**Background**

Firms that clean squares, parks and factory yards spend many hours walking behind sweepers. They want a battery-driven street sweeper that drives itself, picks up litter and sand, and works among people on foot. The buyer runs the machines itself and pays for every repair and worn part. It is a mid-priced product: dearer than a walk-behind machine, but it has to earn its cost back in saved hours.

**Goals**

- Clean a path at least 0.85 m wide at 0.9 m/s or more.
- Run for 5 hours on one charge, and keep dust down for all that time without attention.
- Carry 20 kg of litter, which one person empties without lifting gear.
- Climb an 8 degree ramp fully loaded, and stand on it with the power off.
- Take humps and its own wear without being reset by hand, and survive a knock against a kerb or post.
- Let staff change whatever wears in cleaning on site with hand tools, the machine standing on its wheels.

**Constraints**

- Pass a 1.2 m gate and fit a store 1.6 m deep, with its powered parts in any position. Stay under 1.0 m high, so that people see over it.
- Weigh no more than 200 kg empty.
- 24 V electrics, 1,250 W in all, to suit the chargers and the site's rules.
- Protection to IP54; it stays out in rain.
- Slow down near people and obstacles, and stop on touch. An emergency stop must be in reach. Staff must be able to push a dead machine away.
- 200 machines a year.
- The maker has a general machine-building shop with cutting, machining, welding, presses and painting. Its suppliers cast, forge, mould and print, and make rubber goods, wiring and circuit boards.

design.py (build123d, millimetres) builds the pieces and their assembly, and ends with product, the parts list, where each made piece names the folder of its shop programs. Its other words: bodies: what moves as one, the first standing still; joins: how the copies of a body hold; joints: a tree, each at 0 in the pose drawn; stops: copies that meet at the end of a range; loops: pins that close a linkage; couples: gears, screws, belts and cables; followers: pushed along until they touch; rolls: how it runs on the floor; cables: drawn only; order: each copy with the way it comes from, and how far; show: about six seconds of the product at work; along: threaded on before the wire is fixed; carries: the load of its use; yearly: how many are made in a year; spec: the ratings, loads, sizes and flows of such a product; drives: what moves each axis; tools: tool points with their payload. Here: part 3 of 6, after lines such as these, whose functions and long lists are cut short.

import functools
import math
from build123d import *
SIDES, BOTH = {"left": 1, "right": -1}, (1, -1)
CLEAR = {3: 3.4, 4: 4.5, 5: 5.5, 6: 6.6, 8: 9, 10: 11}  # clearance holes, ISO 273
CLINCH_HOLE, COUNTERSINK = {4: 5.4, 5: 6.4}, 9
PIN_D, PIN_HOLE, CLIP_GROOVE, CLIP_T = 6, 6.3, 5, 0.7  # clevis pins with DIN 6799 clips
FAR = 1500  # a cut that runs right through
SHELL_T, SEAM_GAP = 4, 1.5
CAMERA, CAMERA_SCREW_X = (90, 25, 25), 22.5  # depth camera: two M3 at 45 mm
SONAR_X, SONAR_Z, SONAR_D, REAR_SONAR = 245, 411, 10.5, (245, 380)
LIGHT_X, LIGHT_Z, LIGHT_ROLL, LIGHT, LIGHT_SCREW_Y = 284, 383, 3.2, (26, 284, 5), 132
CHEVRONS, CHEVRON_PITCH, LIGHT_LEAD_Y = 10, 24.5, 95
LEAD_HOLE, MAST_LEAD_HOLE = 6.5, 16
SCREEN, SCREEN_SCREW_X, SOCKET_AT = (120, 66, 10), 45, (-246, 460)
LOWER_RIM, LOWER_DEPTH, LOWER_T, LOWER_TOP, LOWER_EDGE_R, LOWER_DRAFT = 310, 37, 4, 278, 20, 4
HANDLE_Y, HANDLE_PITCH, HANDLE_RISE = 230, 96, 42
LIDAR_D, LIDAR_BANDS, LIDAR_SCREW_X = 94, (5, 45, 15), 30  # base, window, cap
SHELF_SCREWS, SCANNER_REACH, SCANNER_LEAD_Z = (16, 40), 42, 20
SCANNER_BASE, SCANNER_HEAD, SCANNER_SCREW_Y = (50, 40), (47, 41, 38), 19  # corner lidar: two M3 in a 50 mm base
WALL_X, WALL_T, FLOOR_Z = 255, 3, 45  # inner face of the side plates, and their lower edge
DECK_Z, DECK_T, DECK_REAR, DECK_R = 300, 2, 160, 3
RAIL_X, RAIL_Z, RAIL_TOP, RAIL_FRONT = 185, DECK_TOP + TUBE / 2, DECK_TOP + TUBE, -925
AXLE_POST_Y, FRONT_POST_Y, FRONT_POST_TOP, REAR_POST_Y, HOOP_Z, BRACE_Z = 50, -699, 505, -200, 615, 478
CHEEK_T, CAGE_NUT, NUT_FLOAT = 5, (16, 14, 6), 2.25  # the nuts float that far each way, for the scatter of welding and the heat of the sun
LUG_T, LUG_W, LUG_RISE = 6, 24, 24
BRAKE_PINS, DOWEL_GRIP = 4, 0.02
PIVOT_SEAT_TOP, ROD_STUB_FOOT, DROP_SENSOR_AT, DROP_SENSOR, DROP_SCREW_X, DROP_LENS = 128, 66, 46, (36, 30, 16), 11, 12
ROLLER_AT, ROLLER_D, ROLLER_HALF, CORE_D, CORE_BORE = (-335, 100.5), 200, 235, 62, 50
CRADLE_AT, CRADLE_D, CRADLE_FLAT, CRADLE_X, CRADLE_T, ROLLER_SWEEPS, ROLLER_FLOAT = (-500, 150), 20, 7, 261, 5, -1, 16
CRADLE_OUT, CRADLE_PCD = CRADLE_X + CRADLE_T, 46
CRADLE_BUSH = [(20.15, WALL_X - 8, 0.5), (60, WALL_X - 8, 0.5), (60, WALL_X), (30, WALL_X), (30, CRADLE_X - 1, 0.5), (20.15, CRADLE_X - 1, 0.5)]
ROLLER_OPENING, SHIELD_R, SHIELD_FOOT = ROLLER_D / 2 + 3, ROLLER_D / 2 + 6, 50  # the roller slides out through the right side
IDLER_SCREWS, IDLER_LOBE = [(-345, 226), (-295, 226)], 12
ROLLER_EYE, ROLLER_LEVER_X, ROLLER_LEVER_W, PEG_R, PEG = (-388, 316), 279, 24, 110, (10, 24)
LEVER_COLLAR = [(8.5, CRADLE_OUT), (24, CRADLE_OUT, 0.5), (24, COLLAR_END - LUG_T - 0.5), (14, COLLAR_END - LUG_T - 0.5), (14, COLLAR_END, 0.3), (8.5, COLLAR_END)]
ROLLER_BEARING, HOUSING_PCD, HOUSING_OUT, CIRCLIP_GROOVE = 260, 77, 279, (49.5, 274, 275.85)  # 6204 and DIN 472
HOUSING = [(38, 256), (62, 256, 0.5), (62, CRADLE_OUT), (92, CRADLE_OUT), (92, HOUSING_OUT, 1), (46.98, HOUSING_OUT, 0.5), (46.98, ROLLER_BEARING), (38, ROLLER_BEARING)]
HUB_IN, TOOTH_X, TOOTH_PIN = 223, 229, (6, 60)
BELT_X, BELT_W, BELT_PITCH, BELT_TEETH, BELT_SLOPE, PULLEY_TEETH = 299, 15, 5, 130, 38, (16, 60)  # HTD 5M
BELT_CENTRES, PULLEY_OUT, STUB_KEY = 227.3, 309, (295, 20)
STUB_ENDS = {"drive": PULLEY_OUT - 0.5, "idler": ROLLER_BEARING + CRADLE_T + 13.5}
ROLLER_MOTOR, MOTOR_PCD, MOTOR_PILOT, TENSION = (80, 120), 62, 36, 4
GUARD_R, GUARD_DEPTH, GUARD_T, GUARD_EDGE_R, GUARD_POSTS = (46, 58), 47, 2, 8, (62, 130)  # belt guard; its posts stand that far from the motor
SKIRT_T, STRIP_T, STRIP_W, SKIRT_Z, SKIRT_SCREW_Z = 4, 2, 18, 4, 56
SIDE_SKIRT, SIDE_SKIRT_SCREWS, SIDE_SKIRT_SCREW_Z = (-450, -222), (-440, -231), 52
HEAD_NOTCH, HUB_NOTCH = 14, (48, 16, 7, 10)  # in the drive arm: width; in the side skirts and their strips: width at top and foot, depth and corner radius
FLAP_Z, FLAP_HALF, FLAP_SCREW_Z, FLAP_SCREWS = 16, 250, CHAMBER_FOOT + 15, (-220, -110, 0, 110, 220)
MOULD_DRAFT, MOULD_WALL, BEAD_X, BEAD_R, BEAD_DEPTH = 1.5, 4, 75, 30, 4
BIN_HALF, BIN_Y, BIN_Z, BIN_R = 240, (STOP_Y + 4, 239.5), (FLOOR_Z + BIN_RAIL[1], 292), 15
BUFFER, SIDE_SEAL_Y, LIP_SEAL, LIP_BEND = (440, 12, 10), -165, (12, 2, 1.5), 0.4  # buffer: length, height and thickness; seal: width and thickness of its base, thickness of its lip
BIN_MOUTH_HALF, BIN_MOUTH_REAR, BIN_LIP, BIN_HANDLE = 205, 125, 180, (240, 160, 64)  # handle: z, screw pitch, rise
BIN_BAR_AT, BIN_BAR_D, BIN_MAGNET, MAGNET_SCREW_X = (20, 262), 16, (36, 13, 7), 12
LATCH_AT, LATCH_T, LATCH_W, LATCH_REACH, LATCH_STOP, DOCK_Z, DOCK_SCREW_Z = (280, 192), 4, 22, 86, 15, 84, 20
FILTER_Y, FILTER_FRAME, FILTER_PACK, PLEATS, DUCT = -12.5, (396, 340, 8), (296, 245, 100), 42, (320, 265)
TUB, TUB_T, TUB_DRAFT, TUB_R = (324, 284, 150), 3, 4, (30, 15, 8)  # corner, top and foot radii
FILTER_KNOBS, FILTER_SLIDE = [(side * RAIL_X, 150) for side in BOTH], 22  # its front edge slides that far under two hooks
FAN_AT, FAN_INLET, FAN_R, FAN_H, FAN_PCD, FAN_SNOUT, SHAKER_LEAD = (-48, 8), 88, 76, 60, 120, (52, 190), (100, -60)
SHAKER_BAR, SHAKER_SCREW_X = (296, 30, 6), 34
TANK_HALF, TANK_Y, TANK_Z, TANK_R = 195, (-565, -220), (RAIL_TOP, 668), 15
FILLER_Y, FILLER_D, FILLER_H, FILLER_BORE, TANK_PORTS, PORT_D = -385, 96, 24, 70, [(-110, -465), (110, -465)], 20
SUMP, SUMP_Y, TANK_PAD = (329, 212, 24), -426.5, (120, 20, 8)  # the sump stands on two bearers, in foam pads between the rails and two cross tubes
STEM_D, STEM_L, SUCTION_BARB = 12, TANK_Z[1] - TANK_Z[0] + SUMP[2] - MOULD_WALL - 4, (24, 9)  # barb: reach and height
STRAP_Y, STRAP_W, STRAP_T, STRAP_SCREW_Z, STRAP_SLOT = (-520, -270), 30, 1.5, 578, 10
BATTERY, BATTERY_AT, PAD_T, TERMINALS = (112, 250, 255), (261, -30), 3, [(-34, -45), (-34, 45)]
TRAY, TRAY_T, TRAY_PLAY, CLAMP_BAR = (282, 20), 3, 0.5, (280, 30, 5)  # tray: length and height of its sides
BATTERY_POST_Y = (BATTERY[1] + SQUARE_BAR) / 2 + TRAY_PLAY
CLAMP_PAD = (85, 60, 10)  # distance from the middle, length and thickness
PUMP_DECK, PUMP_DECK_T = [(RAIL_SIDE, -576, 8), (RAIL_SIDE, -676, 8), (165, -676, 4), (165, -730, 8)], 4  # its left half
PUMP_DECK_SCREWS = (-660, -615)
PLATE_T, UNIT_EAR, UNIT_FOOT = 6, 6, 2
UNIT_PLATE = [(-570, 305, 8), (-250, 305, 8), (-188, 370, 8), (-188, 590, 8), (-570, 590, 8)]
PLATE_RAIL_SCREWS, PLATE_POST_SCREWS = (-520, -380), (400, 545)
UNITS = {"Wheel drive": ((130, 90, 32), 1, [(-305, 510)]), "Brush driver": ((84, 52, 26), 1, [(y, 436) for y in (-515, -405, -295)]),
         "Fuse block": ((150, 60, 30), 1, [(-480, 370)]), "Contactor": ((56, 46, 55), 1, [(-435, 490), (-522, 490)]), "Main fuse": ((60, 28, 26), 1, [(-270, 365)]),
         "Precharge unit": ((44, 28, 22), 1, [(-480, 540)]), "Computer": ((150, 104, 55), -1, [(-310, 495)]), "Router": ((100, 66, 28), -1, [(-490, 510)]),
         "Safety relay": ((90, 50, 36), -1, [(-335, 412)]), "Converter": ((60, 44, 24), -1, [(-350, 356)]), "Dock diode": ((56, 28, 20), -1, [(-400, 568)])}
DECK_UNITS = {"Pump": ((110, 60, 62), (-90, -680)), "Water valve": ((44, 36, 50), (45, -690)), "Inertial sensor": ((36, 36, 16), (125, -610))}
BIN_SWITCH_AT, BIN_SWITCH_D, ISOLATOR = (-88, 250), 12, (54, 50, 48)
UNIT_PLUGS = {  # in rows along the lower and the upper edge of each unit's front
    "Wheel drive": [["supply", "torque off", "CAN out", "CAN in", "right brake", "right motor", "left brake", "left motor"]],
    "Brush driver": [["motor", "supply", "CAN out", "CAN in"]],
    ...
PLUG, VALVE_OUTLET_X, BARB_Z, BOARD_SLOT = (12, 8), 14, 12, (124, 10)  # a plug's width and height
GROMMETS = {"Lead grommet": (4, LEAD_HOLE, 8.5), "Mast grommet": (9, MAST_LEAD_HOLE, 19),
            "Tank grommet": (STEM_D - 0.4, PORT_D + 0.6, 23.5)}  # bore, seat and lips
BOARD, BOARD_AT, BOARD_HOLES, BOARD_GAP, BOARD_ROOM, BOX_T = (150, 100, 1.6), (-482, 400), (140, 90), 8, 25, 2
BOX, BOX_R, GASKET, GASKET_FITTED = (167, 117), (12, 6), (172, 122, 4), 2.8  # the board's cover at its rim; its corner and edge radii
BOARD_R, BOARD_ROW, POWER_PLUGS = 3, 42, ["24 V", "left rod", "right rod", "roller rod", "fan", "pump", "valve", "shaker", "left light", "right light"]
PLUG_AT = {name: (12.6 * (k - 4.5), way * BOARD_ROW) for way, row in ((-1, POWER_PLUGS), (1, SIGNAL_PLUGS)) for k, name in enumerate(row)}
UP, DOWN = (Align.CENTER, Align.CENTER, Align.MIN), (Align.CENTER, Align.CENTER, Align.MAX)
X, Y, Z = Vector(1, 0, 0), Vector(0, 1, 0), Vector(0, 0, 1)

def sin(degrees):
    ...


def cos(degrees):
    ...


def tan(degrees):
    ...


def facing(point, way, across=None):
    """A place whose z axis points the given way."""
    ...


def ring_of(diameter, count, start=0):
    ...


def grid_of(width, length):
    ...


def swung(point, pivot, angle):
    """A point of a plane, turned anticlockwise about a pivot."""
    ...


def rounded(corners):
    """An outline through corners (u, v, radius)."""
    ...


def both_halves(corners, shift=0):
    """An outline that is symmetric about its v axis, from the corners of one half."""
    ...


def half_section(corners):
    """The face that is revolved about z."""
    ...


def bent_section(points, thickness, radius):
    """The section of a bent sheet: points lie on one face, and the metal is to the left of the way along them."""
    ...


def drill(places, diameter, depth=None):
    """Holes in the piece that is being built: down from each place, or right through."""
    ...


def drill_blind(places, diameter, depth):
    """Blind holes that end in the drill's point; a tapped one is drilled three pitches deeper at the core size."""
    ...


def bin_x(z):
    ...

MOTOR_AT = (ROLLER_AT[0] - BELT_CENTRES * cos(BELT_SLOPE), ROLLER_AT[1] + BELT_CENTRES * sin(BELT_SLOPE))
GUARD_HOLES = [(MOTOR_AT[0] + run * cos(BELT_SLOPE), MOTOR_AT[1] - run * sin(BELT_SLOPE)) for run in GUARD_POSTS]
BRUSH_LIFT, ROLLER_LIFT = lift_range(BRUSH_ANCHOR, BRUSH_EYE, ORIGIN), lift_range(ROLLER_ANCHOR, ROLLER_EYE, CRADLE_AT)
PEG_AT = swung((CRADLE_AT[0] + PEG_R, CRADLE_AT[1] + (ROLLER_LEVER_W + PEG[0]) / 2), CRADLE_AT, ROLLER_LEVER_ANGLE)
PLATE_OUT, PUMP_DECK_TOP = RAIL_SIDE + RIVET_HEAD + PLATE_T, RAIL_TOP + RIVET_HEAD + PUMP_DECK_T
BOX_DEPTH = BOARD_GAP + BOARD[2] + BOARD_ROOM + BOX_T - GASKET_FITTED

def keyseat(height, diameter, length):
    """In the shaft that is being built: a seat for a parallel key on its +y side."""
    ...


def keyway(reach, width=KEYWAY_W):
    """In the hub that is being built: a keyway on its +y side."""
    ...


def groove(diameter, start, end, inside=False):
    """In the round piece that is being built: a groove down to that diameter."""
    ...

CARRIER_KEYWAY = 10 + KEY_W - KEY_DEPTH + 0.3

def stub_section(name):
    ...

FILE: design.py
def make_idler_stub(name="idler"):
    with BuildPart() as stub:
        revolve(half_section(stub_section(name)), Axis.Z)
        drill([facing((0, 0, TOOTH_X), X)], TOOTH_PIN[0] - DOWEL_GRIP)
        drill_blind([Pos(0, 0, STUB_ENDS[name])], 8, 18)
    return stub.part


def make_drive_stub():
    with BuildPart() as stub:
        add(make_idler_stub("drive"))
        keyseat(STUB_KEY[0], 20, STUB_KEY[1])
    return stub.part


def make_bearing_housing():
    with BuildPart() as housing:
        revolve(half_section(HOUSING), Axis.Z)
        groove(*CIRCLIP_GROOVE, inside=True)
        drill(ring_of(HOUSING_PCD, 4, 45), 6)
    return housing.part


def make_cradle_bush():
    with BuildPart() as bush:
        revolve(half_section(CRADLE_BUSH), Axis.Z)
        drill(ring_of(CRADLE_PCD, 3, 30), CLEAR[3])
    return bush.part


CRADLE_END = CRADLE_OUT - 0.5


def make_cradle_shaft():  # two flats at each end tie the arms together; the roller is set level before their screws are tightened
    with BuildPart() as shaft:
        Cylinder(CRADLE_D / 2, 2 * CRADLE_END)
        with Locations(*[(0, side * (CRADLE_FLAT + CRADLE_D / 2), way * (CRADLE_X + 10)) for side in BOTH for way in BOTH]):
            Box(CRADLE_D, CRADLE_D, 20, mode=Mode.SUBTRACT)
        drill_blind([facing(Z * way * CRADLE_END, Z * way) for way in (-1, 1)], 8, 18)
    return shaft.part


def hull_of(circles):
    """The outline that a band takes round circles (centre, radius), listed anticlockwise."""
    with BuildSketch() as outline:
        touch = []
        for (a, ra), (b, rb) in zip(circles, circles[1:] + circles[:1]):
            way = math.degrees(math.atan2(b[1] - a[1], b[0] - a[0]) - math.acos((ra - rb) / math.dist(a, b)))
            touch += [(a[0] + ra * cos(way), a[1] + ra * sin(way)), (b[0] + rb * cos(way), b[1] + rb * sin(way))]
        Polygon(*touch, align=None)
        for centre, radius in circles:
            with Locations(centre):
                Circle(radius)
    return outline.sketch


def shaft_hole():
    """In the arm that is being built: the flatted hole for the cradle's shaft."""
    with BuildSketch() as flatted:
        with Locations(CRADLE_AT):
            Circle(CRADLE_D / 2 + 0.15)
            Rectangle(2 * CRADLE_D, 2 * CRADLE_FLAT + 0.25, mode=Mode.INTERSECT)
    extrude(flatted.sketch, amount=CRADLE_T, mode=Mode.SUBTRACT)


def housing_seat():
    """In the plate that is being built: the holes for a bearing housing, and under them an edge that lies level when the roller is worn out."""
    drill([ROLLER_AT], 62.4)
    drill([Vector(ROLLER_AT) + p for p in ring_of(HOUSING_PCD, 4, 45)], CLEAR[6])
    with Locations(Location(ROLLER_AT, -ROLLER_LIFT[0]) * Pos(0, -SHIELD_FOOT)):
        Box(FAR, FAR, FAR, align=(Align.CENTER, Align.MAX, Align.CENTER), mode=Mode.SUBTRACT)


def make_idler_arm():  # arches over the roller's way out
    with BuildPart() as arm:
        with BuildSketch():
            add(hull_of([(CRADLE_AT, 24), (IDLER_SCREWS[1], IDLER_LOBE + 6), (PEG_AT, 14)]))
            with Locations(ROLLER_AT):
                Circle(ROLLER_OPENING, mode=Mode.SUBTRACT)
        extrude(amount=CRADLE_T)
        shaft_hole()
        drill(IDLER_SCREWS, 6)
        drill([PEG_AT], PEG[0] - DOWEL_GRIP)
    return arm.part


def idler_outline(grow=0):
    return hull_of([(ROLLER_AT, ROLLER_D / 2 + grow), *[(p, IDLER_LOBE + grow) for p in IDLER_SCREWS[::-1]]])


def make_idler_plate():  # shuts the opening; two screws free it, with its bearing and hub
    with BuildPart() as plate:
        extrude(idler_outline(), amount=CRADLE_T, dir=Z)
        housing_seat()
        drill(IDLER_SCREWS, CLEAR[6])
    return plate.part


def make_roller_lever():
    with BuildPart() as lever:
        with BuildSketch():
            SlotCenterPoint((Vector(CRADLE_AT) + ROLLER_EYE) / 2, ROLLER_EYE, ROLLER_LEVER_W)
        extrude(amount=LUG_T)
        drill([CRADLE_AT], LEVER_COLLAR[3][0] + 0.2)
        drill([ROLLER_EYE], PIN_HOLE)
    return lever.part


def make_lever_collar():
    with BuildPart() as collar:
        revolve(half_section(LEVER_COLLAR), Axis.Z)
    return collar.part


def make_drive_arm():  # its round end shuts the opening in the side plate
    motor, screw = Location(MOTOR_AT, -BELT_SLOPE), (SIDE_SKIRT_SCREWS[0], SIDE_SKIRT_SCREW_Z)
    deepest = swung(screw, CRADLE_AT, -ROLLER_LIFT[0])
    with BuildPart() as arm:
        with BuildSketch():
            add(hull_of([(CRADLE_AT, 24), (ROLLER_AT, SHIELD_R), (swung(ROLLER_AT, CRADLE_AT, -ROLLER_LIFT[0]), SHIELD_R), (MOTOR_AT, 46)]))
            with Locations(motor):  # slots, by which the belt is tightened
                SlotCenterToCenter(TENSION, MOTOR_PILOT + 0.4, mode=Mode.SUBTRACT)
                with Locations(*ring_of(MOTOR_PCD, 4, 45)):
                    SlotCenterToCenter(TENSION, CLEAR[5], mode=Mode.SUBTRACT)
            SlotCenterPoint(screw, deepest, HEAD_NOTCH, mode=Mode.SUBTRACT)  # passes the head of the side skirt's front screw
        extrude(amount=CRADLE_T)
        shaft_hole()
        housing_seat()
        drill(GUARD_HOLES, 5)
    return arm.part


def guard_form(inset=0, below=0):
    """The belt guard as a solid, drawn in y and z, with its rim on z = 0."""
    grow = below * tan(LOWER_DRAFT) - inset / cos(LOWER_DRAFT)
    with BuildPart() as form:
        with BuildSketch(Plane.XY.offset(-below)):
            add(hull_of([(MOTOR_AT, GUARD_R[0] + grow), (ROLLER_AT, GUARD_R[1] + grow)]))
        extrude(amount=GUARD_DEPTH - inset + below, dir=Z, taper=LOWER_DRAFT)
        fillet(form.edges().group_by(Axis.Z)[-1], GUARD_EDGE_R - inset)
    return form.part


def make_belt_guard():
    with BuildPart() as guard:
        add(guard_form())
        add(guard_form(GUARD_T, 2), mode=Mode.SUBTRACT)
        split(bisect_by=Plane.XY.offset(1))
        drill(GUARD_HOLES, CLEAR[5])
        drill([ROLLER_AT], 25)
    return guard.part


def make_roller_motor():
    diameter, length = ROLLER_MOTOR
    with BuildPart() as motor:
        revolve(half_section([(0, -length), (diameter, -length, 4), (diameter, -length + 16), (diameter - 3, -length + 16), (diameter - 3, -16), (diameter, -16), (diameter, 0, 1),
                              (MOTOR_PILOT, 0), (MOTOR_PILOT, 3), (10.1, 3), (10.1, -30), (0, -30)]), Axis.Z)
        drill(ring_of(MOTOR_PCD, 4, 45), 5, 12)
    return motor.part


def make_roller_motor_shaft():
    with BuildPart() as shaft:
        revolve(half_section([(0, -29.9), (10, -29.9), (10, PULLEY_OUT - CRADLE_X, 0.5), (0, PULLEY_OUT - CRADLE_X)]), Axis.Z)
        with Locations((0, 4.5, 10)):
            Box(10, 10, 50, align=(Align.CENTER, Align.MIN, Align.MIN), mode=Mode.SUBTRACT)  # flat for the set screw
    return shaft.part


BELT_RADII = [n * BELT_PITCH / (2 * math.pi) for n in PULLEY_TEETH]
BELT_SPREAD = math.asin((BELT_RADII[0] - BELT_RADII[1]) / BELT_CENTRES)
BELT_RUN = BELT_CENTRES * math.cos(BELT_SPREAD)
BELT_LAND, BELT_BACK, BELT_TOOTH = 0.6, 1.2, [(0.6, 1.8), (1.3, 0.9), (1.5, 0)]  # half a tooth: along the belt, and its depth
PULLEY_HUB = BELT_X - 18


def on_belt(along, out):
    """A point of the loop, clockwise from where it leaves the motor's pulley; the roller lies on +x."""
    (r1, r2), a = BELT_RADII, BELT_SPREAD
    if along < BELT_RUN:
        return (r1 + out) * math.sin(a) + along * math.cos(a), (r1 + out) * math.cos(a) - along * math.sin(a)
    along -= BELT_RUN
    if along < r2 * (math.pi - 2 * a):
        turn = math.pi / 2 - a - along / r2
        return BELT_CENTRES + (r2 + out) * math.cos(turn), (r2 + out) * math.sin(turn)
    along -= r2 * (math.pi - 2 * a)
    if along < BELT_RUN:
        return BELT_CENTRES + (r2 + out) * math.sin(a) - along * math.cos(a), -(r2 + out) * math.cos(a) - along * math.sin(a)
    turn = a - math.pi / 2 - (along - BELT_RUN) / r1
    return (r1 + out) * math.cos(turn), (r1 + out) * math.sin(turn)


def make_belt():
    tooth = [(-u, -BELT_LAND - depth) for u, depth in BELT_TOOTH[::-1]] + [(u, -BELT_LAND - depth) for u, depth in BELT_TOOTH]
    inside = Wire.make_polygon([on_belt((k + 0.5) * BELT_PITCH + u, out) for k in range(BELT_TEETH) for u, out in tooth])
    with BuildPart() as belt:
        back = hull_of([((0, 0), BELT_RADII[0] + BELT_BACK), ((BELT_CENTRES, 0), BELT_RADII[1] + BELT_BACK)])
        extrude(Pos(0, 0, -BELT_W / 2) * Face(back.wire(), [inside]), amount=BELT_W, dir=Z)
    return belt.part

def pulley_teeth(which):
    """In the pulley that is being built: its flanges, and its teeth in step with the belt's."""
    radius, face = BELT_RADII[which] - BELT_LAND - 0.1, BELT_W + 2
    x, y = on_belt(((BELT_TEETH - 2 if which == 0 else BELT_RUN // BELT_PITCH + 2) + 0.5) * BELT_PITCH, 0)
    with BuildSketch(Plane.XY.offset(BELT_X - face / 2)) as teeth:
        Circle(radius)
        with PolarLocations(radius, PULLEY_TEETH[which], math.degrees(math.atan2(y, x - which * BELT_CENTRES)) - BELT_SLOPE):
            Polygon((1, -1.9), (1, 1.9), (-1, 1.4), (-2, 0.7), (-2, -0.7), (-1, -1.4), align=None, mode=Mode.SUBTRACT)
    extrude(teeth.sketch, amount=face)
    with Locations((0, 0, BELT_X - face / 2 - 0.75), (0, 0, BELT_X + face / 2 + 0.75)):
        Cylinder(radius + 2.5, 1.5)


def make_motor_pulley():
    with BuildPart() as pulley:
        with Locations((0, 0, PULLEY_HUB - 2)):
            Cylinder(11, 11, align=UP)
        pulley_teeth(0)
        drill([(0, 0)], 10.02)
        drill([facing((0, 12, PULLEY_HUB + 3), Y)], 4, 12)
    return pulley.part


def make_roller_pulley():
    with BuildPart() as pulley:
        revolve(half_section([(0, ROLLER_BEARING + 14), (27, ROLLER_BEARING + 14), (27, PULLEY_HUB), (44, PULLEY_HUB), (44, BELT_X), (0, BELT_X)]), Axis.Z)
        pulley_teeth(1)
        drill([(0, 0)], 20.02)
        drill(ring_of(66, 6), 16)
        keyway(CARRIER_KEYWAY)
    return pulley.part


def hub_notch():
    """The corners of the notch in a side skirt's upper edge, into which the hub and stub of a worn roller come down."""
    (mouth, foot, depth, radius), top = HUB_NOTCH, SIDE_SKIRT_SCREW_Z + STRIP_W / 2
    middle = round(swung(ROLLER_AT, CRADLE_AT, ROLLER_LIFT[0])[0])
    return [(middle + s * width / 2, z, radius) for s in BOTH for width, z in ((mouth, top), (foot, top - depth))[::s]]


def strip(start, end, foot, top, holes, hole_z, thickness, hole=CLEAR[5], notch=()):
    """A flat skirt or its clamp strip, with a row of M5 holes."""
    with BuildPart() as piece:
        with BuildSketch():
            add(rounded([(start, foot, 3), (end, foot, 3), (end, top, 3), *notch, (start, top, 3)]))
        extrude(amount=thickness)
        drill([(u, hole_z) for u in holes], hole)
    return piece.part


def make_front_flap():
    return strip(-FLAP_HALF, FLAP_HALF, FLAP_Z, FLAP_SCREW_Z + STRIP_W / 2, FLAP_SCREWS, FLAP_SCREW_Z, SKIRT_T)


def make_rear_skirt():
    return strip(-FLAP_HALF, FLAP_HALF, SKIRT_Z, SKIRT_SCREW_Z + STRIP_W / 2, FLAP_SCREWS, SKIRT_SCREW_Z, SKIRT_T)


def make_cross_strip():
    return strip(-FLAP_HALF, FLAP_HALF, -STRIP_W / 2, STRIP_W / 2, FLAP_SCREWS, 0, STRIP_T)


def make_side_skirt():
    return strip(*SIDE_SKIRT, SKIRT_Z, SIDE_SKIRT_SCREW_Z + STRIP_W / 2, SIDE_SKIRT_SCREWS, SIDE_SKIRT_SCREW_Z, SKIRT_T, notch=hub_notch())


def make_side_strip():  # with its skirt it comes off by two screws from outside
    return strip(*SIDE_SKIRT, SIDE_SKIRT_SCREW_Z - STRIP_W / 2, SIDE_SKIRT_SCREW_Z + STRIP_W / 2, SIDE_SKIRT_SCREWS, SIDE_SKIRT_SCREW_Z, STRIP_T, CLINCH_HOLE[5], hub_notch())


# ======== Bin, filter, fan and water

def moulded_box(half, ends, heights, radius, inset):
    """A rounded box that tapers both ways from its parting at half height."""
    shrink, high = inset / cos(MOULD_DRAFT), (heights[1] - heights[0]) / 2 - inset
    with BuildPart() as box:
        with BuildSketch(Plane.XY.offset(sum(heights) / 2)) as parting:
            with Locations((0, sum(ends) / 2)):
                RectangleRounded(2 * (half - shrink), ends[1] - ends[0] - 2 * shrink, radius + 12 - shrink)
        for way in (-1, 1):
            extrude(parting.sketch, amount=way * high, taper=MOULD_DRAFT)
        fillet(box.edges().group_by(Axis.Z)[0] + box.edges().group_by(Axis.Z)[-1], radius - inset)
    return box.part


def beads(z, way, inset):
    """In the moulding that is being built: two stiffening beads along y, in the face that looks up (+1) or down (-1)."""
    with Locations(*[facing((s * BEAD_X, 0, z + way * (BEAD_R - BEAD_DEPTH)), Y) for s in BOTH]):
        Cylinder(BEAD_R + inset, FAR, mode=Mode.SUBTRACT)


def bin_form(inset=0):
    with BuildPart() as form:
        add(moulded_box(BIN_HALF, BIN_Y, BIN_Z, BIN_R, inset))
        beads(BIN_Z[0], -1, inset)
    return form.part


def bin_mouth(grow=0):
    half, rear = BIN_MOUTH_HALF + grow, BIN_MOUTH_REAR + grow
    return rounded([(-half, BIN_Y[0] - 40), (half, BIN_Y[0] - 40), (half, rear, 20 + grow), (-half, rear, 20 + grow)])


BIN_HANDLE_PLACE = facing((0, BIN_Y[1] - (BIN_HANDLE[0] - sum(BIN_Z) / 2) * tan(MOULD_DRAFT), BIN_HANDLE[0]), (0, cos(MOULD_DRAFT), sin(MOULD_DRAFT)), X)
BIN_MAGNET_PLACE = facing((-bin_x(BIN_SWITCH_AT[1]), *BIN_SWITCH_AT), (-cos(MOULD_DRAFT), 0, sin(MOULD_DRAFT)), Y)
BIN_BAR_HALF = round(bin_x(BIN_BAR_AT[1] - 12), 1)


def make_bin():
    with BuildPart() as litter_bin:
        add(bin_form())
        add(bin_form(MOULD_WALL), mode=Mode.SUBTRACT)
        with BuildSketch(Plane.XY.offset(BIN_LIP)):  # open toward the roller and the filter
            add(bin_mouth())
        extrude(amount=FAR, mode=Mode.SUBTRACT)
        drill([BIN_HANDLE_PLACE * Pos(s * BIN_HANDLE[1] / 2, 0, 1) for s in (-1, 1)], CLEAR[6], MOULD_WALL + 2)
        drill([BIN_MAGNET_PLACE * Pos(s * MAGNET_SCREW_X, 0, 1) for s in BOTH], CLEAR[3], MOULD_WALL + 2)
        drill([facing((0, *BIN_BAR_AT), X)], BIN_BAR_D + 0.5)
    return litter_bin.part


def make_bin_bar():  # across the mouth, over the centre of mass: the bin hangs level from it
    with BuildPart() as bar:
        Cylinder(BIN_BAR_D / 2, 2 * BIN_BAR_HALF)
        drill_blind([facing(Z * way * BIN_BAR_HALF, Z * way) for way in BOTH], 8, 18)
    return bar.part


def make_bin_magnet():
    with BuildPart() as magnet:
        add(pad(*BIN_MAGNET))
        with Locations(*[(s * MAGNET_SCREW_X, 0, BIN_MAGNET[2]) for s in BOTH]):
            CounterBoreHole(CLEAR[3] / 2, 3.2, 2)
    return magnet.part


def make_bin_gasket():  # a thin lip that wipes the bin's top; it is drawn straight
    width, base, lip = LIP_SEAL
    with BuildPart() as gasket:
        for across, deep in ((width, base), (lip, DECK_Z - BIN_Z[1] + LIP_BEND)):
            with BuildSketch():
                add(bin_mouth(8 + across / 2))
                add(bin_mouth(8 - across / 2), mode=Mode.SUBTRACT)
                split(bisect_by=Plane.XZ.offset(-BIN_Y[0] - 32), keep=Keep.BOTTOM)
            extrude(amount=-deep)
    return gasket.part


def pad(length, width, thickness):
    with BuildPart() as piece:
        with BuildSketch():
            RectangleRounded(length, width, 3)
        extrude(amount=thickness)
    return piece.part


def make_bin_seal():  # a thin lip that shuts the gap beside the bin, so that the fan draws from the roller; it is drawn straight
    (width, base, lip), half = LIP_SEAL, (BIN_Z[1] - BIN_Z[0]) / 2
    reach = lambda z: WALL_X - bin_x(z) + LIP_BEND
    with BuildPart() as seal:
        Box(width, 2 * half, base, align=UP)
        with BuildSketch(Plane.YZ):
            add(rounded([(-half, 0), (half, 0), (half, reach(BIN_Z[1])), (0, reach(BIN_Z[0] + half)), (-half, reach(BIN_Z[0]))]))
        extrude(amount=lip / 2, both=True)
    return seal.part


def make_bin_buffer():  # presses the bin against its latches
    return pad(*BUFFER)


def make_bin_latch():  # a turn-button; its tip lies over the bin's back
    with BuildPart() as latch:
        with BuildSketch(Plane.XZ):
            add(bent_section([(-12, 0), (LATCH_REACH, 0), (LATCH_REACH, 24)], LATCH_T, LATCH_T))
        extrude(amount=LATCH_W / 2, both=True)
        fillet(latch.edges().filter_by(Axis.Z).group_by(Axis.X)[0] + latch.edges().filter_by(Axis.X).group_by(Axis.Z)[-1], 6)
        drill([(0, 0)], 8.2)
    return latch.part


def bow_handle(pitch, rise, width, thickness, thread, foot=0):
    """An arch along x on two tapped feet."""
    with BuildPart() as handle:
        with BuildSketch(Plane.XZ):
            Ellipse(pitch / 2 + thickness, rise)
            Ellipse(pitch / 2 - thickness, rise - thickness, mode=Mode.SUBTRACT)
            split(bisect_by=Plane.XZ, keep=Keep.BOTTOM)
        extrude(amount=width / 2, both=True)
        fillet(handle.edges().filter_by(GeomType.ELLIPSE), thickness / 3)
        if foot:
            add([Pos(s * pitch / 2, 0) * pad(2 * thickness + 2 * foot, width + foot, foot) for s in BOTH])
        drill([facing((s * pitch / 2, 0, 0), -Z) for s in (-1, 1)], thread, 10)
    return handle.part


def make_lid_handle():
    return bow_handle(HANDLE_PITCH, HANDLE_RISE, 20, 8, 4, 3)


def make_bin_handle():
    return bow_handle(*BIN_HANDLE[1:], 24, 12, 6)


FILTER_END, FOLD = 12, 22


def make_filter():  # 2.3 m2 of pleats between two end walls, on a soft frame that seals; the paper is drawn thick
    (width, length, high), base = FILTER_PACK, FILTER_FRAME[2]
    folds = [(-length / 2 + length * k / (2 * PLEATS), base - 2 + (high - FOLD) * (k % 2)) for k in range(2 * PLEATS + 1)]
    with BuildPart() as pack:
        with BuildSketch():
            RectangleRounded(*FILTER_FRAME[:2], 15)
            Rectangle(width - 2 * FILTER_END, length - 2, mode=Mode.SUBTRACT)
            with Locations(*[(x, y - FILTER_SLIDE / 2) for x, y in FILTER_KNOBS]):
                SlotCenterToCenter(FILTER_SLIDE, 10.5, rotation=90, mode=Mode.SUBTRACT)
        extrude(amount=base)
        with Locations(*[(s * (width - FILTER_END) / 2, 0, base) for s in (-1, 1)]):
            Box(FILTER_END, length + 4, high, align=UP)
        with BuildSketch(Plane.YZ):
            add(rounded(folds + [(y, z + FOLD) for y, z in folds[::-1]]))
        extrude(amount=width / 2 - 1, both=True)
        drill([(s * (width - FILTER_END) / 2, 0, base + high) for s in (-1, 1)], 4, 12)
    return pack.part


def make_shaker_bar():
    with BuildPart() as bar:
        with BuildSketch():
            RectangleRounded(SHAKER_BAR[0] + 4, SHAKER_BAR[1], 4)
        extrude(amount=SHAKER_BAR[2])
        drill([(s * (FILTER_PACK[0] - FILTER_END) / 2, 0) for s in (-1, 1)], CLEAR[4])
        drill([(s * SHAKER_SCREW_X, 0) for s in (-1, 1)], 4)
    return bar.part


def make_shaker():
    with BuildPart() as shaker:
        Box(2 * SHAKER_SCREW_X + 12, 24, UNIT_FOOT, align=UP)
        Box(36, 20, 10, align=UP)
        with Locations(facing((0, 0, 18), X)):
            Cylinder(14, 40)
            Cylinder(11, 56)  # covers over the two eccentric weights
        drill([(s * SHAKER_SCREW_X, 0) for s in (-1, 1)], CLEAR[4])
    return shaker.part


def tub_form(grow=0, margin=0):
    """The inside of the filter hood (grow = 0) or its outside, standing on a slab."""
    corner, top, foot = TUB_R
    wider = grow / cos(TUB_DRAFT) - grow * tan(TUB_DRAFT)
    with BuildPart() as form:
        with BuildSketch(Plane.XY.offset(grow)):
            RectangleRounded(TUB[0] + 2 * wider, TUB[1] + 2 * wider, corner + wider)
        extrude(amount=TUB[2], taper=TUB_DRAFT)
        fillet(form.edges().group_by(Axis.Z)[-1], top + grow)
        with Locations((0, 0, grow)):
            Box(FILTER_FRAME[0] + 2 * margin, FILTER_FRAME[1] + 2 * margin, 10 + grow, align=DOWN)
        fillet(form.faces().filter_by(Plane.XY).sort_by(Axis.Z)[1].inner_wires()[0].edges(), foot - grow)
    return form.part


def make_filter_hood():
    with BuildPart() as hood:
        add(tub_form(TUB_T))
        add(tub_form(0, 5), mode=Mode.SUBTRACT)
        drill(FILTER_KNOBS, CLEAR[6])
        drill([FAN_AT], FAN_INLET)
        drill([Vector(FAN_AT) + p for p in ring_of(FAN_PCD, 3)], CLEAR[4])
        drill([SHAKER_LEAD], LEAD_HOLE)
    return hood.part


def make_fan_housing():
    width, length = FAN_SNOUT
    with BuildPart() as fan:
        for inset, mode in ((0, Mode.ADD), (3, Mode.SUBTRACT)):
            with BuildSketch(Plane.XY.offset(2 * inset)):
                Circle(FAN_R - inset)
                with Locations((FAN_R - width / 2 - 2, 0)):
                    Rectangle(width - 2 * inset, length + inset, align=(Align.CENTER, Align.MIN))  # the duct to the vents
            extrude(amount=FAN_H - 3 * inset, mode=mode)
        with Locations((FAN_R - width / 2 - 2, length - 2, 0)), GridLocations(9.5, 0, 4, 1):
            Box(2, 4, FAN_H, align=UP)  # finger guard
        with Locations((0, 0, FAN_H)):
            Cylinder(28, 28, align=UP)
        drill([(0, 0, 7)], FAN_INLET - 4, 7)
        drill([(0, 0, FAN_H + 20)], 8.1, 24)
        drill([facing((*p, 0), -Z) for p in ring_of(FAN_PCD, 3)], 4, 5.5)
    return fan.part


def make_impeller():
    with BuildPart() as impeller:
        with Locations((0, 0, FAN_H - 5)):
            Cylinder(FAN_R - 14, 2, align=DOWN)
            Cylinder(4, 24.9, align=UP)
        with BuildSketch(Plane.XY.offset(FAN_H - 7)):
            with PolarLocations(FAN_R - 29, 11):
                Rectangle(32, 1.6, rotation=40)
        extrude(amount=16 - FAN_H)
    return impeller.part


def tank_form(inset=0):
    with BuildPart() as form:
        add(moulded_box(TANK_HALF, TANK_Y, TANK_Z, TANK_R, inset))
        with BuildSketch(Plane.XY.offset(TANK_Z[1] - inset)):
            with Locations((0, FILLER_Y)):
                Circle(FILLER_D / 2 - inset)
        extrude(amount=FILLER_H, taper=MOULD_DRAFT)
        fillet(form.edges().group_by(Axis.Z)[-1], 7 - inset)
        fillet([e for e in form.edges().filter_by(GeomType.CIRCLE) if abs(e.radius - FILLER_D / 2 + inset) < 0.01], 5 + inset)
        with BuildSketch(Plane.XY.offset(TANK_Z[0] + inset)):
            with Locations((0, SUMP_Y)):
                RectangleRounded(SUMP[0] - 2 * inset, SUMP[1] - 2 * inset, 25 - inset)
        extrude(amount=-SUMP[2], taper=MOULD_DRAFT)
        fillet(form.edges().group_by(Axis.Z)[0], 8 - inset)
        floor = min(form.faces().filter_by(Plane.XY), key=lambda face: abs(face.center().Z - TANK_Z[0] - inset))
        fillet(floor.inner_wires()[0].edges(), 1 + inset)
        beads(TANK_Z[1], 1, inset)
        beads(TANK_Z[0] - SUMP[2], -1, inset)
    return form.part


def make_tank():  # 42 litres
    with BuildPart() as tank:
        add(tank_form())
        add(tank_form(MOULD_WALL), mode=Mode.SUBTRACT)
        drill([(0, FILLER_Y, TANK_Z[1] + FILLER_H)], FILLER_BORE, 10)
        drill([(*p, TANK_Z[1] + 1) for p in TANK_PORTS], PORT_D, 10)
    return tank.part


def make_tank_pad():
    return pad(*TANK_PAD)


def make_tank_cap():
    with BuildPart() as cap:
        revolve(half_section([(0, 0), (FILLER_BORE - 8, 0), (FILLER_BORE - 8, -12), (FILLER_BORE + 1.4, -12, 1.5), (FILLER_BORE + 1.4, 0), (FILLER_D, 0), (FILLER_D, 8, 2), (0, 8)]), Axis.Z)
        with Locations((0, 0, 8)):
            Box(60, 8, 8, align=UP)
        drill([(0, 18)], 2)  # vent
    return cap.part


def tank_fitting(foot):
    """A stem that hangs in the tank from its grommet, with a foot of that diameter."""
    return half_section([(0, 14), (16, 14, 1), (16, 2), (STEM_D, 2), (STEM_D, -10, 1), (8, -10), (8, 40 - STEM_L), (foot, 36 - STEM_L), (foot, -STEM_L, 2), (0, -STEM_L)])


def make_suction_pipe():  # with its strainer
    with BuildPart() as pipe:
        revolve(tank_fitting(19), Axis.Z)
        with Locations(facing((0, 0, SUCTION_BARB[1]), -Y)):
            Cylinder(4, SUCTION_BARB[0], align=UP)
        drill([(0, 0, SUCTION_BARB[1] + 2.5)], 5, STEM_L + 20)
        drill([facing((0, 1, SUCTION_BARB[1]), Y)], 4.8, SUCTION_BARB[0] + 2)
    return pipe.part


def make_level_sensor():  # with its float
    with BuildPart() as sensor:
        revolve(tank_fitting(18), Axis.Z)
    return sensor.part


def make_tank_strap():  # drawn down on its slots
    foot = STRAP_SCREW_Z - 16
    with BuildPart() as strap:
        with BuildSketch(Plane.XZ):
            add(bent_section([(-PLATE_OUT, foot), (-PLATE_OUT, TANK_Z[1]), (PLATE_OUT, TANK_Z[1]), (PLATE_OUT, foot)], STRAP_T, 2 * STRAP_T))
        extrude(amount=STRAP_W / 2, both=True)
        with BuildSketch(Plane.YZ):
            with Locations((0, STRAP_SCREW_Z)):
                SlotCenterToCenter(STRAP_SLOT, CLEAR[5], rotation=90)
        extrude(amount=FAR, both=True, mode=Mode.SUBTRACT)
    return strap.part


def ear_holes(size):
    return [(s * (size[0] / 2 + UNIT_EAR), 0) for s in (-1, 1)]


def make_pump_deck():
    with BuildPart() as deck:
        extrude(both_halves(PUMP_DECK), amount=PUMP_DECK_T, dir=Z)
        drill([(s * RAIL_X, y) for s in (-1, 1) for y in PUMP_DECK_SCREWS], CLEAR[5])
        drill([Vector(at) + p for size, at in DECK_UNITS.values() for p in ear_holes(size)], 4)
    return deck.part


# ======== Battery and electrics

def make_battery():  # four iron phosphate cells and their protection board in a steel case
    with BuildPart() as battery:
        Box(*BATTERY, align=UP)
        fillet(battery.edges().filter_by(Axis.Z), 8)
        with BuildSketch(Plane.XY.offset(BATTERY[2] - 30)):
            Rectangle(BATTERY[0] + 2, BATTERY[1] + 2)
            RectangleRounded(BATTERY[0] - 3, BATTERY[1] - 3, 7, mode=Mode.SUBTRACT)
        extrude(amount=2, mode=Mode.SUBTRACT)
        with Locations(*[(*p, BATTERY[2]) for p in TERMINALS]):
            Cylinder(13, 16, align=UP)
    return battery.part


def make_battery_mat():
    with BuildPart() as mat:
        with BuildSketch():
            RectangleRounded(BATTERY[0] - 4, BATTERY[1], 8)
        extrude(amount=PAD_T)
    return mat.part


def make_clamp_pad():  # laid on each end of the battery, sticky side up; the bar squeezes it 30 %
    return pad(CLAMP_PAD[1], CLAMP_BAR[1], CLAMP_PAD[2])


def make_clamp_bar():
    with BuildPart() as bar:
        with BuildSketch():
            RectangleRounded(*CLAMP_BAR[:2], 4)
        extrude(amount=CLAMP_BAR[2])
        drill([(s * BATTERY_POST_Y, 0) for s in (-1, 1)], CLEAR[6])
    return bar.part


def unit_plate(side):
    """The plate beside the tank on which that side's electrics stand, drawn in y and z."""
    with BuildPart() as plate:
        with BuildSketch():
            add(rounded(UNIT_PLATE))
        extrude(amount=PLATE_T)
        drill([(y, RAIL_Z) for y in PLATE_RAIL_SCREWS] + [(REAR_POST_Y, z) for z in PLATE_POST_SCREWS], CLEAR[5])
        drill([(y, STRAP_SCREW_Z) for y in STRAP_Y], 5)
        drill([Vector(at) + p for size, on, places in UNITS.values() if on == side for at in places for p in ear_holes(size)], 4)
        if side < 0:
            drill([Vector(BOARD_AT) + p for p in grid_of(*BOARD_HOLES)], 3)
    return plate.part


def make_power_plate():
    return unit_plate(1)


def make_control_plate():
    return unit_plate(-1)


def plug_points(unit):
    """Where each of a unit's plugs stands on its front, and how much of the row it takes."""
    width, height, _ = (UNITS | DECK_UNITS)[unit][0]
    points = {}
    for row, way in zip(UNIT_PLUGS[unit], (-1, 1)):
        pitch = (width - 6) // (2 * len(row)) * 2
        points |= {name: ((k - (len(row) - 1) / 2) * pitch, way * (height / 2 - 10), pitch) for k, name in enumerate(row)}
    return points


def cased_unit(name, fins=0):
    """A sealed unit on a foot with two ears, with its keyed plugs."""
    width, height, depth = size = (UNITS | DECK_UNITS)[name][0]
    with BuildPart() as unit:
        with BuildSketch():
            RectangleRounded(width + 4 * UNIT_EAR, min(height, 24), 4)
        extrude(amount=UNIT_FOOT)
        with BuildSketch():
            RectangleRounded(width, height, 3)
        extrude(amount=depth)
        if fins:
            with Locations((0, 11, depth)), GridLocations((width - 10) / fins, 0, fins, 1):
                Box((width - 10) / fins / 2, height - 30, 6, align=DOWN, mode=Mode.SUBTRACT)
        for x, y, pitch in plug_points(name).values():
            with Locations((x, y, depth)):
                Box(min(pitch - 2, 16), PLUG[0], PLUG[1], align=UP)
            with Locations((x, y + PLUG[0] / 2, depth)):
                Box(3, 3, PLUG[1] - 2, align=UP)  # key and latch
        drill(ear_holes(size), CLEAR[4])
    return unit.part


def make_wheel_drive():
    return cased_unit("Wheel drive", 12)


def make_brush_driver():
    return cased_unit("Brush driver", 8)


def make_computer():
    return cased_unit("Computer", 14)


def make_converter():
    return cased_unit("Converter", 6)


def make_router():
    return cased_unit("Router")


def make_safety_relay():
    return cased_unit("Safety relay")


def make_main_fuse():
    return cased_unit("Main fuse")


def make_dock_diode():
    return cased_unit("Dock diode")


def make_inertial_sensor():
    return cased_unit("Inertial sensor")


def make_precharge_unit():
    return cased_unit("Precharge unit")


def make_drop_sensor():  # looks ahead and down between the brush arms, at the ground 560 mm before the caster
    width, height, depth = DROP_SENSOR
    with BuildPart() as sensor:
        add(pad(*DROP_SENSOR))
        with Locations(facing((0, -height / 2, depth / 2), -Y)):
            Cylinder(DROP_LENS / 2, 4, align=UP)
        with Locations((0, 0, depth)):
            Box(PLUG[0], *PLUG, align=UP)
        drill([facing((s * DROP_SCREW_X, 0, 0), -Z) for s in BOTH], 4, 8)
    return sensor.part


def make_fuse_block():
    with BuildPart() as block:
        add(cased_unit("Fuse block"))
        with Locations((0, 0, UNITS["Fuse block"][0][2])):
            add(pad(140, 20, 10))  # sealed cover over the fuses
    return block.part


def make_contactor():
    return cased_unit("Contactor")


def make_isolator():  # clips behind its knob, like a contact block
    width, height, depth = ISOLATOR
    with BuildPart() as isolator:
        with BuildSketch(Plane.XY.offset(-14)):
            RectangleRounded(width, height, 3)
        extrude(amount=14 + PLUG[1] - depth)
        with Locations((0, 0, -depth)), GridLocations(width / 3, 0, 3, 1):
            Cylinder(7, PLUG[1], align=UP)
        drill([(0, 0, -14)], 22, 8)
    return isolator.part


def make_pump():
    width, height, depth = size = DECK_UNITS["Pump"][0]
    with BuildPart() as pump:
        Box(width + 4 * UNIT_EAR, 40, UNIT_FOOT, align=UP)
        Box(width - 30, 30, 14, align=UP)
        with Locations(facing((-width / 2, 0, depth / 2), X)):
            Cylinder(22, width - 35, align=UP)  # motor
        with BuildSketch(Plane.YZ.offset(width / 2)):  # diaphragm head
            with Locations((0, depth / 2 + 2)):
                RectangleRounded(height, depth - 4, 10)
        extrude(amount=-36)
        with Locations(facing((width / 2 - 16, 0, depth / 2), Y)):
            Cylinder(4, height + 24)  # the two hose barbs
            Cylinder(2.5, height + 24, mode=Mode.SUBTRACT)
        drill(ear_holes(size), CLEAR[4])
    return pump.part


def make_water_valve():
    width, height, depth = size = DECK_UNITS["Water valve"][0]
    with BuildPart() as valve:
        Box(width + 4 * UNIT_EAR, 24, UNIT_FOOT, align=UP)
        Box(width, height, 22, align=UP)
        Cylinder(15, depth, align=UP)  # coil
        with Locations(facing((0, 0, BARB_Z), -Y), *[facing((s * VALVE_OUTLET_X, 0, BARB_Z), Y) for s in BOTH]):
            Cylinder(3, height / 2 + 10, align=UP)  # one inlet and two outlets
            Cylinder(2, height / 2 + 10, align=UP, mode=Mode.SUBTRACT)
        with Locations(facing((0, 0, BARB_Z), X)):
            Cylinder(2.5, 2 * VALVE_OUTLET_X + 6, mode=Mode.SUBTRACT)
        drill(ear_holes(size), CLEAR[4])
    return valve.part


def make_controller_board():
    with BuildPart() as board:
        with BuildSketch():
            RectangleRounded(*BOARD[:2], BOARD_R)
        extrude(amount=BOARD[2])
        drill(grid_of(*BOARD_HOLES), 3.2)
    return board.part


def box_form(inset=0, below=0):
    """The board's cover as a solid, with its rim on z = 0."""
    grow, (corner, edge) = below * tan(LOWER_DRAFT) - inset / cos(LOWER_DRAFT), BOX_R
    with BuildPart() as form:
        with BuildSketch(Plane.XY.offset(-below)):
            RectangleRounded(BOX[0] + 2 * grow, BOX[1] + 2 * grow, corner + grow)
        extrude(amount=BOX_DEPTH - inset + below, taper=LOWER_DRAFT)
        fillet(form.edges().group_by(Axis.Z)[-1], edge - inset)
    return form.part


def lead_slots():
    with BuildSketch() as slots:
        with GridLocations(0, 2 * BOARD_ROW, 1, 2):
            SlotOverall(*BOARD_SLOT)
    return slots.sketch


def make_board_cover():  # its rim is pressed into the gasket, and the leads come in through a seal over each row of plugs
    with BuildPart() as cover:
        add(box_form())
        add(box_form(BOX_T, 2), mode=Mode.SUBTRACT)
        extrude(lead_slots(), amount=FAR, mode=Mode.SUBTRACT)
        drill(grid_of(*BOARD_HOLES), CLEAR[3])
    return cover.part


def make_board_gasket():
    with BuildPart() as gasket:
        add(pad(*GASKET))
        drill(grid_of(*BOARD_HOLES), 8)
    return gasket.part


def make_lead_seal():  # slit to each hole, so that it takes leads with their plugs on
    length, width = BOARD_SLOT
    with BuildPart() as seal:
        for grow, amount in ((4, 1.5), (1, -BOX_T - 1)):
            with BuildSketch():
                SlotOverall(length + grow, width + grow)
            extrude(amount=amount)
        drill([(PLUG_AT[name][0], 0) for name in POWER_PLUGS], 6.2)
    return seal.part


# ======== Sensors, lights and controls

def make_lidar_base():
    with BuildPart() as base:
        Cylinder(LIDAR_D / 2, LIDAR_BANDS[0], align=UP)
        Cylinder(LIDAR_D / 2 - 6, LIDAR_BANDS[0] + 10, align=UP)
        drill([facing((s * LIDAR_SCREW_X, 0, 0), -Z) for s in (-1, 1)], 4, 10)
    return base.part


def make_lidar_window():
    with BuildPart() as window:
        revolve(half_section([(LIDAR_D - 12, LIDAR_BANDS[0]), (LIDAR_D - 1, LIDAR_BANDS[0]), (LIDAR_D - 1, sum(LIDAR_BANDS[:2])), (LIDAR_D - 12, sum(LIDAR_BANDS[:2]))]), Axis.Z)
    return window.part


def make_lidar_cap():
    with BuildPart() as cap:
        with Locations((0, 0, sum(LIDAR_BANDS[:2]))):
            Cylinder(LIDAR_D / 2, LIDAR_BANDS[2], align=UP)
        fillet(cap.edges().group_by(Axis.Z)[-1], 3)
    return cap.part


def make_corner_lidar():
    (side, high), (lower, upper, head) = SCANNER_BASE, SCANNER_HEAD
    with BuildPart() as lidar:
        with BuildSketch():
            RectangleRounded(side, side, 3)
        extrude(amount=high)
        revolve(half_section([(0, high), (lower, high), (lower, high + 3), (lower - 2, high + 3), (upper, high + head - 7),
                              (upper + 1, high + head - 7), (upper, high + head, 2), (0, high + head)]), Axis.Z)
        with Locations(facing((-side / 2, 0, SCANNER_LEAD_Z), -X)):
            Cylinder(8, 9, align=UP)  # cable gland
        with Locations((0, 0, high)), PolarLocations(lower / 2 - 3, 6, 30):
            Box(5, 5, head - 14, align=UP)  # ribs beside the window
        with Locations(*[facing((0, way * side / 2, high / 2), Y * way, X) for way in BOTH]):
            Box(14, 14, 3, align=UP)  # covers of the service sockets
        with Locations(*[facing((side / 2, way * 12, high / 2), X) for way in BOTH]):
            Cylinder(2, 0.6, align=UP)  # lamps
        drill([facing((0, s * SCANNER_SCREW_Y, 0), -Z) for s in (-1, 1)], 3, 8)
    return lidar.part


def make_depth_camera():
    with BuildPart() as camera:
        with BuildSketch():
            SlotOverall(*CAMERA[:2])
        extrude(amount=CAMERA[2])
        fillet(camera.edges().group_by(Axis.Z)[-1], 2)
        with BuildSketch(Plane.XY.offset(CAMERA[2])):
            SlotOverall(CAMERA[0] - 8, CAMERA[1] - 7)
        extrude(amount=-1, mode=Mode.SUBTRACT)
        drill([facing((s * CAMERA_SCREW_X, 0, 0), -Z) for s in (-1, 1)], 3, 4)
    return camera.part


def make_camera_glass():
    with BuildPart() as glass:
        with BuildSketch(Plane.XY.offset(CAMERA[2] - 1)):
            SlotOverall(CAMERA[0] - 8, CAMERA[1] - 7)
        extrude(amount=1)
        drill([(x, 0, CAMERA[2]) for x in (-20, 14, 27)], 7, 0.5)
    return glass.part


def make_eye_sensor():  # M30 ultrasonic head
    with BuildPart() as sensor:
        revolve(half_section([(0, -40), (30, -40, 1), (30, 0), (48, 0), (48, 5, 2), (36, 5), (34, 3), (0, 4)]), Axis.Z)
    return sensor.part


def make_sonar():
    with BuildPart() as sonar:
        revolve(half_section([(0, -16), (SONAR_D, -16, 1), (SONAR_D, -8), (SONAR_D + 1.2, -SHELL_T - 0.1), (SONAR_D, -SHELL_T - 0.1), (SONAR_D, 0), (14, 0), (14, 1.5, 0.8), (0, 1.5)]), Axis.Z)
    return sonar.part


def chevrons():
    with BuildSketch() as row:
        with GridLocations(0, CHEVRON_PITCH, 1, CHEVRONS):
            Polygon((0, -13), (9, -4), (9, 12), (0, 6), (-9, 12), (-9, -4), align=None)
    return row.sketch


def make_light_strip():
    with BuildPart() as housing:
        with BuildSketch():
            SlotOverall(LIGHT[1], LIGHT[0], rotation=90)
        extrude(amount=LIGHT[2])
        chamfer(housing.edges().group_by(Axis.Z)[-1], 1.5)
        add(make_light_lens(), mode=Mode.SUBTRACT)
        with Locations(*[(0, way * LIGHT_SCREW_Y, LIGHT[2]) for way in (-1, 1)]):
            CounterBoreHole(CLEAR[3] / 2, 3.2, 2)
    return housing.part


def make_light_lens():
    with BuildPart() as lens:
        with Locations((0, 0, 2)):
            Box(6, CHEVRONS * CHEVRON_PITCH - 8, 1, align=UP)
        with BuildSketch(Plane.XY.offset(3)):
            add(chevrons())
        extrude(amount=LIGHT[2] - 2.6)
    return lens.part


def panel_body(collar, high):
    """The section of a 22 mm panel fitting (IEC 60947-5-1)."""
    return half_section([(0, -22), (22, -22, 0.5), (22, 0), (collar, 0), (collar, high, 1.5), (0, high)])


def make_stop_body():
    with BuildPart() as body:
        revolve(panel_body(30, 11), Axis.Z)
    return body.part


def make_stop_head():
    with BuildPart() as head:
        with BuildSketch(Plane.XZ):
            add(rounded([(0, 11), (9, 11), (9, 17), (20, 17, 1.5), (20, 32, 9), (0, 32)]))
        revolve(axis=Axis.Z)
    return head.part


def make_key_switch():
    with BuildPart() as switch:
        revolve(panel_body(30, 11), Axis.Z)
        with BuildSketch(Plane.YZ):
            add(rounded([(-4, 11), (4, 11), (11, 20, 3), (11, 30, 5), (-11, 30, 5), (-11, 20, 3)]))
        extrude(amount=1.5, both=True)
    return switch.part


def make_isolator_knob():
    with BuildPart() as knob:
        revolve(panel_body(44, 6), Axis.Z)
        add(pad(10, 40, 24))
    return knob.part


def make_charge_socket():
    with BuildPart() as socket:
        revolve(panel_body(34, 12), Axis.Z)
        drill([(*p, 12) for p in ring_of(12, 3, 90)], 4, 10)
    return socket.part


def make_socket_cap():  # its tether is left out
    with BuildPart() as cap:
        revolve(half_section([(0, 12), (33.5, 12), (33.5, 3, 0.5), (38, 3), (38, 14, 1), (0, 14)]), Axis.Z)
    return cap.part


def make_contact_block():
    with BuildPart() as block:
        with BuildSketch(Plane.XY.offset(-14)):
            RectangleRounded(30, 38, 3)
        extrude(amount=-33)
        drill([(0, 0, -14)], 22, 8)
    return block.part


def make_screen():
    with BuildPart() as screen:
        with BuildSketch():
            RectangleRounded(*SCREEN[:2], 6)
        extrude(amount=SCREEN[2])
        with Locations((0, 0, SCREEN[2])):
            Box(SCREEN[0] - 20, SCREEN[1] - 12, 1, align=DOWN, mode=Mode.SUBTRACT)
        drill([facing((s * SCREEN_SCREW_X, 0, 0), -Z) for s in (-1, 1)], 4, 7)
    return screen.part


def make_dock_contact():
    with BuildPart() as contact:
        with BuildSketch():
            RectangleRounded(24, 2 * DOCK_SCREW_Z + 14, 4)
        extrude(amount=4)
        Box(20, 26, 16, align=UP)
        chamfer(contact.edges().group_by(Axis.Z)[-1], 3)
        drill([(0, way * DOCK_SCREW_Z) for way in (-1, 1)], CLEAR[4])
    return contact.part


def make_bin_switch():
    with BuildPart() as switch:
        revolve(half_section([(0, -8), (BIN_SWITCH_D, -8, 0.5), (BIN_SWITCH_D, 30), (8, 30), (7, 36), (0, 36)]), Axis.Z)
    return switch.part


def make_reed_switch():
    with BuildPart() as switch:
        Box(28, 12, 6, align=UP)
        fillet(switch.edges().filter_by(Axis.Z), 2)
    return switch.part

# ======== Standard parts

CAP_HEAD, BUTTON_HEAD = {3: 5.5, 4: 7, 5: 8.5, 6: 10, 8: 13}, {3: 5.7, 4: 7.6, 5: 9.5, 6: 10.5, 8: 14}
HEXAGON = {3: 5.5, 4: 7, 5: 8, 6: 10, 8: 13, 10: 16, 12: 17, 20: 30, 22: 27, 30: 36}
HEX_HEAD, SOCKET = {5: 3.5, 6: 4, 8: 5.3, 10: 6.4}, {3: 2, 4: 2.5, 5: 3, 6: 4, 8: 5}
BEARINGS = {6004: (20, 42, 12), 6005: (25, 47, 12), 6204: (20, 47, 14)}


@functools.cache
def make_screw(name):
    """From its designation: the head bears on z = 0 and the shank points down."""
    standard, size = name.split()
    d, length = (float(v) for v in size.lstrip("M").split("x"))
    head = {"ISO4762": lambda: [(CAP_HEAD[d], 0), (CAP_HEAD[d], d, d / 10), (0, d)],
            "ISO7380": lambda: [(BUTTON_HEAD[d], 0), (BUTTON_HEAD[d], 0.08 * d), (0.9 * BUTTON_HEAD[d], 0.22 * d), (0.7 * BUTTON_HEAD[d], 0.42 * d), (0.42 * BUTTON_HEAD[d], 0.55 * d), (0, 0.55 * d)],
            "ISO10642": lambda: [(2.24 * d, 0), (0, 0)]}.get(standard, lambda: [(0, 0)])()
    with BuildPart() as screw:
        revolve(half_section([(0, -length), (d, -length, 0.12 * d), (d, -0.62 * d if standard == "ISO10642" else 0), *head]), Axis.Z)
        if standard == "ISO4017":
            with BuildSketch():
                RegularPolygon(HEXAGON[d] / 2, 6, major_radius=False)
            extrude(amount=HEX_HEAD[d])
        else:
            with BuildSketch(Plane.XY.offset(head[-1][1])):
                RegularPolygon((d / 2 if standard == "ISO4026" else SOCKET[round(d)]) / 2, 6, major_radius=False)
            extrude(amount=-0.45 * d, mode=Mode.SUBTRACT)
    return screw.part


def make_nut(d, high):
    with BuildPart() as nut:
        with BuildSketch():
            RegularPolygon(HEXAGON[d] / 2, 6, major_radius=False)
            Circle(d / 2, mode=Mode.SUBTRACT)
        extrude(amount=high)
    return nut.part


def make_ring(bore, outside, high):
    """A washer or an insert."""
    with BuildPart() as ring:
        revolve(half_section([(bore, 0), (outside, 0), (outside, high), (bore, high)]), Axis.Z)
    return ring.part


def make_grommet(name, wall):
    """Its outer lip lies on z = 0."""
    bore, seat, lip = GROMMETS[name]
    with BuildPart() as grommet:
        revolve(half_section([(bore, 2), (lip, 2, 0.8), (lip, 0), (seat, 0), (seat, -wall), (lip, -wall), (lip, -wall - 2, 0.8), (bore, -wall - 2)]), Axis.Z)
    return grommet.part


def make_bearing_ring(number, outer):
    bore, outside, width = BEARINGS[number]
    track = bore + 0.32 * (outside - bore)
    section = [(track + 0.5, 0), (outside, 0, 0.6), (outside, width, 0.6), (track + 0.5, width)] if outer else [(bore, 0, 0.6), (track, 0), (track, width), (bore, width, 0.6)]
    with BuildPart() as ring:
        revolve(half_section(section), Axis.Z)
    return ring.part


def make_clinch_nut(d):
    with BuildPart() as nut:
        revolve(half_section([(d, -0.9), (CLINCH_HOLE[d], -0.9), (CLINCH_HOLE[d], 0), ({4: 7.9, 5: 8.7}[d], 0), ({4: 7.9, 5: 8.7}[d], 2), (d, 2)]), Axis.Z)
    return nut.part


def make_cage_nut(d):  # cage and nut are drawn as one
    with BuildPart() as nut:
        Box(*CAGE_NUT, align=UP)
        drill([(0, 0)], d)
    return nut.part
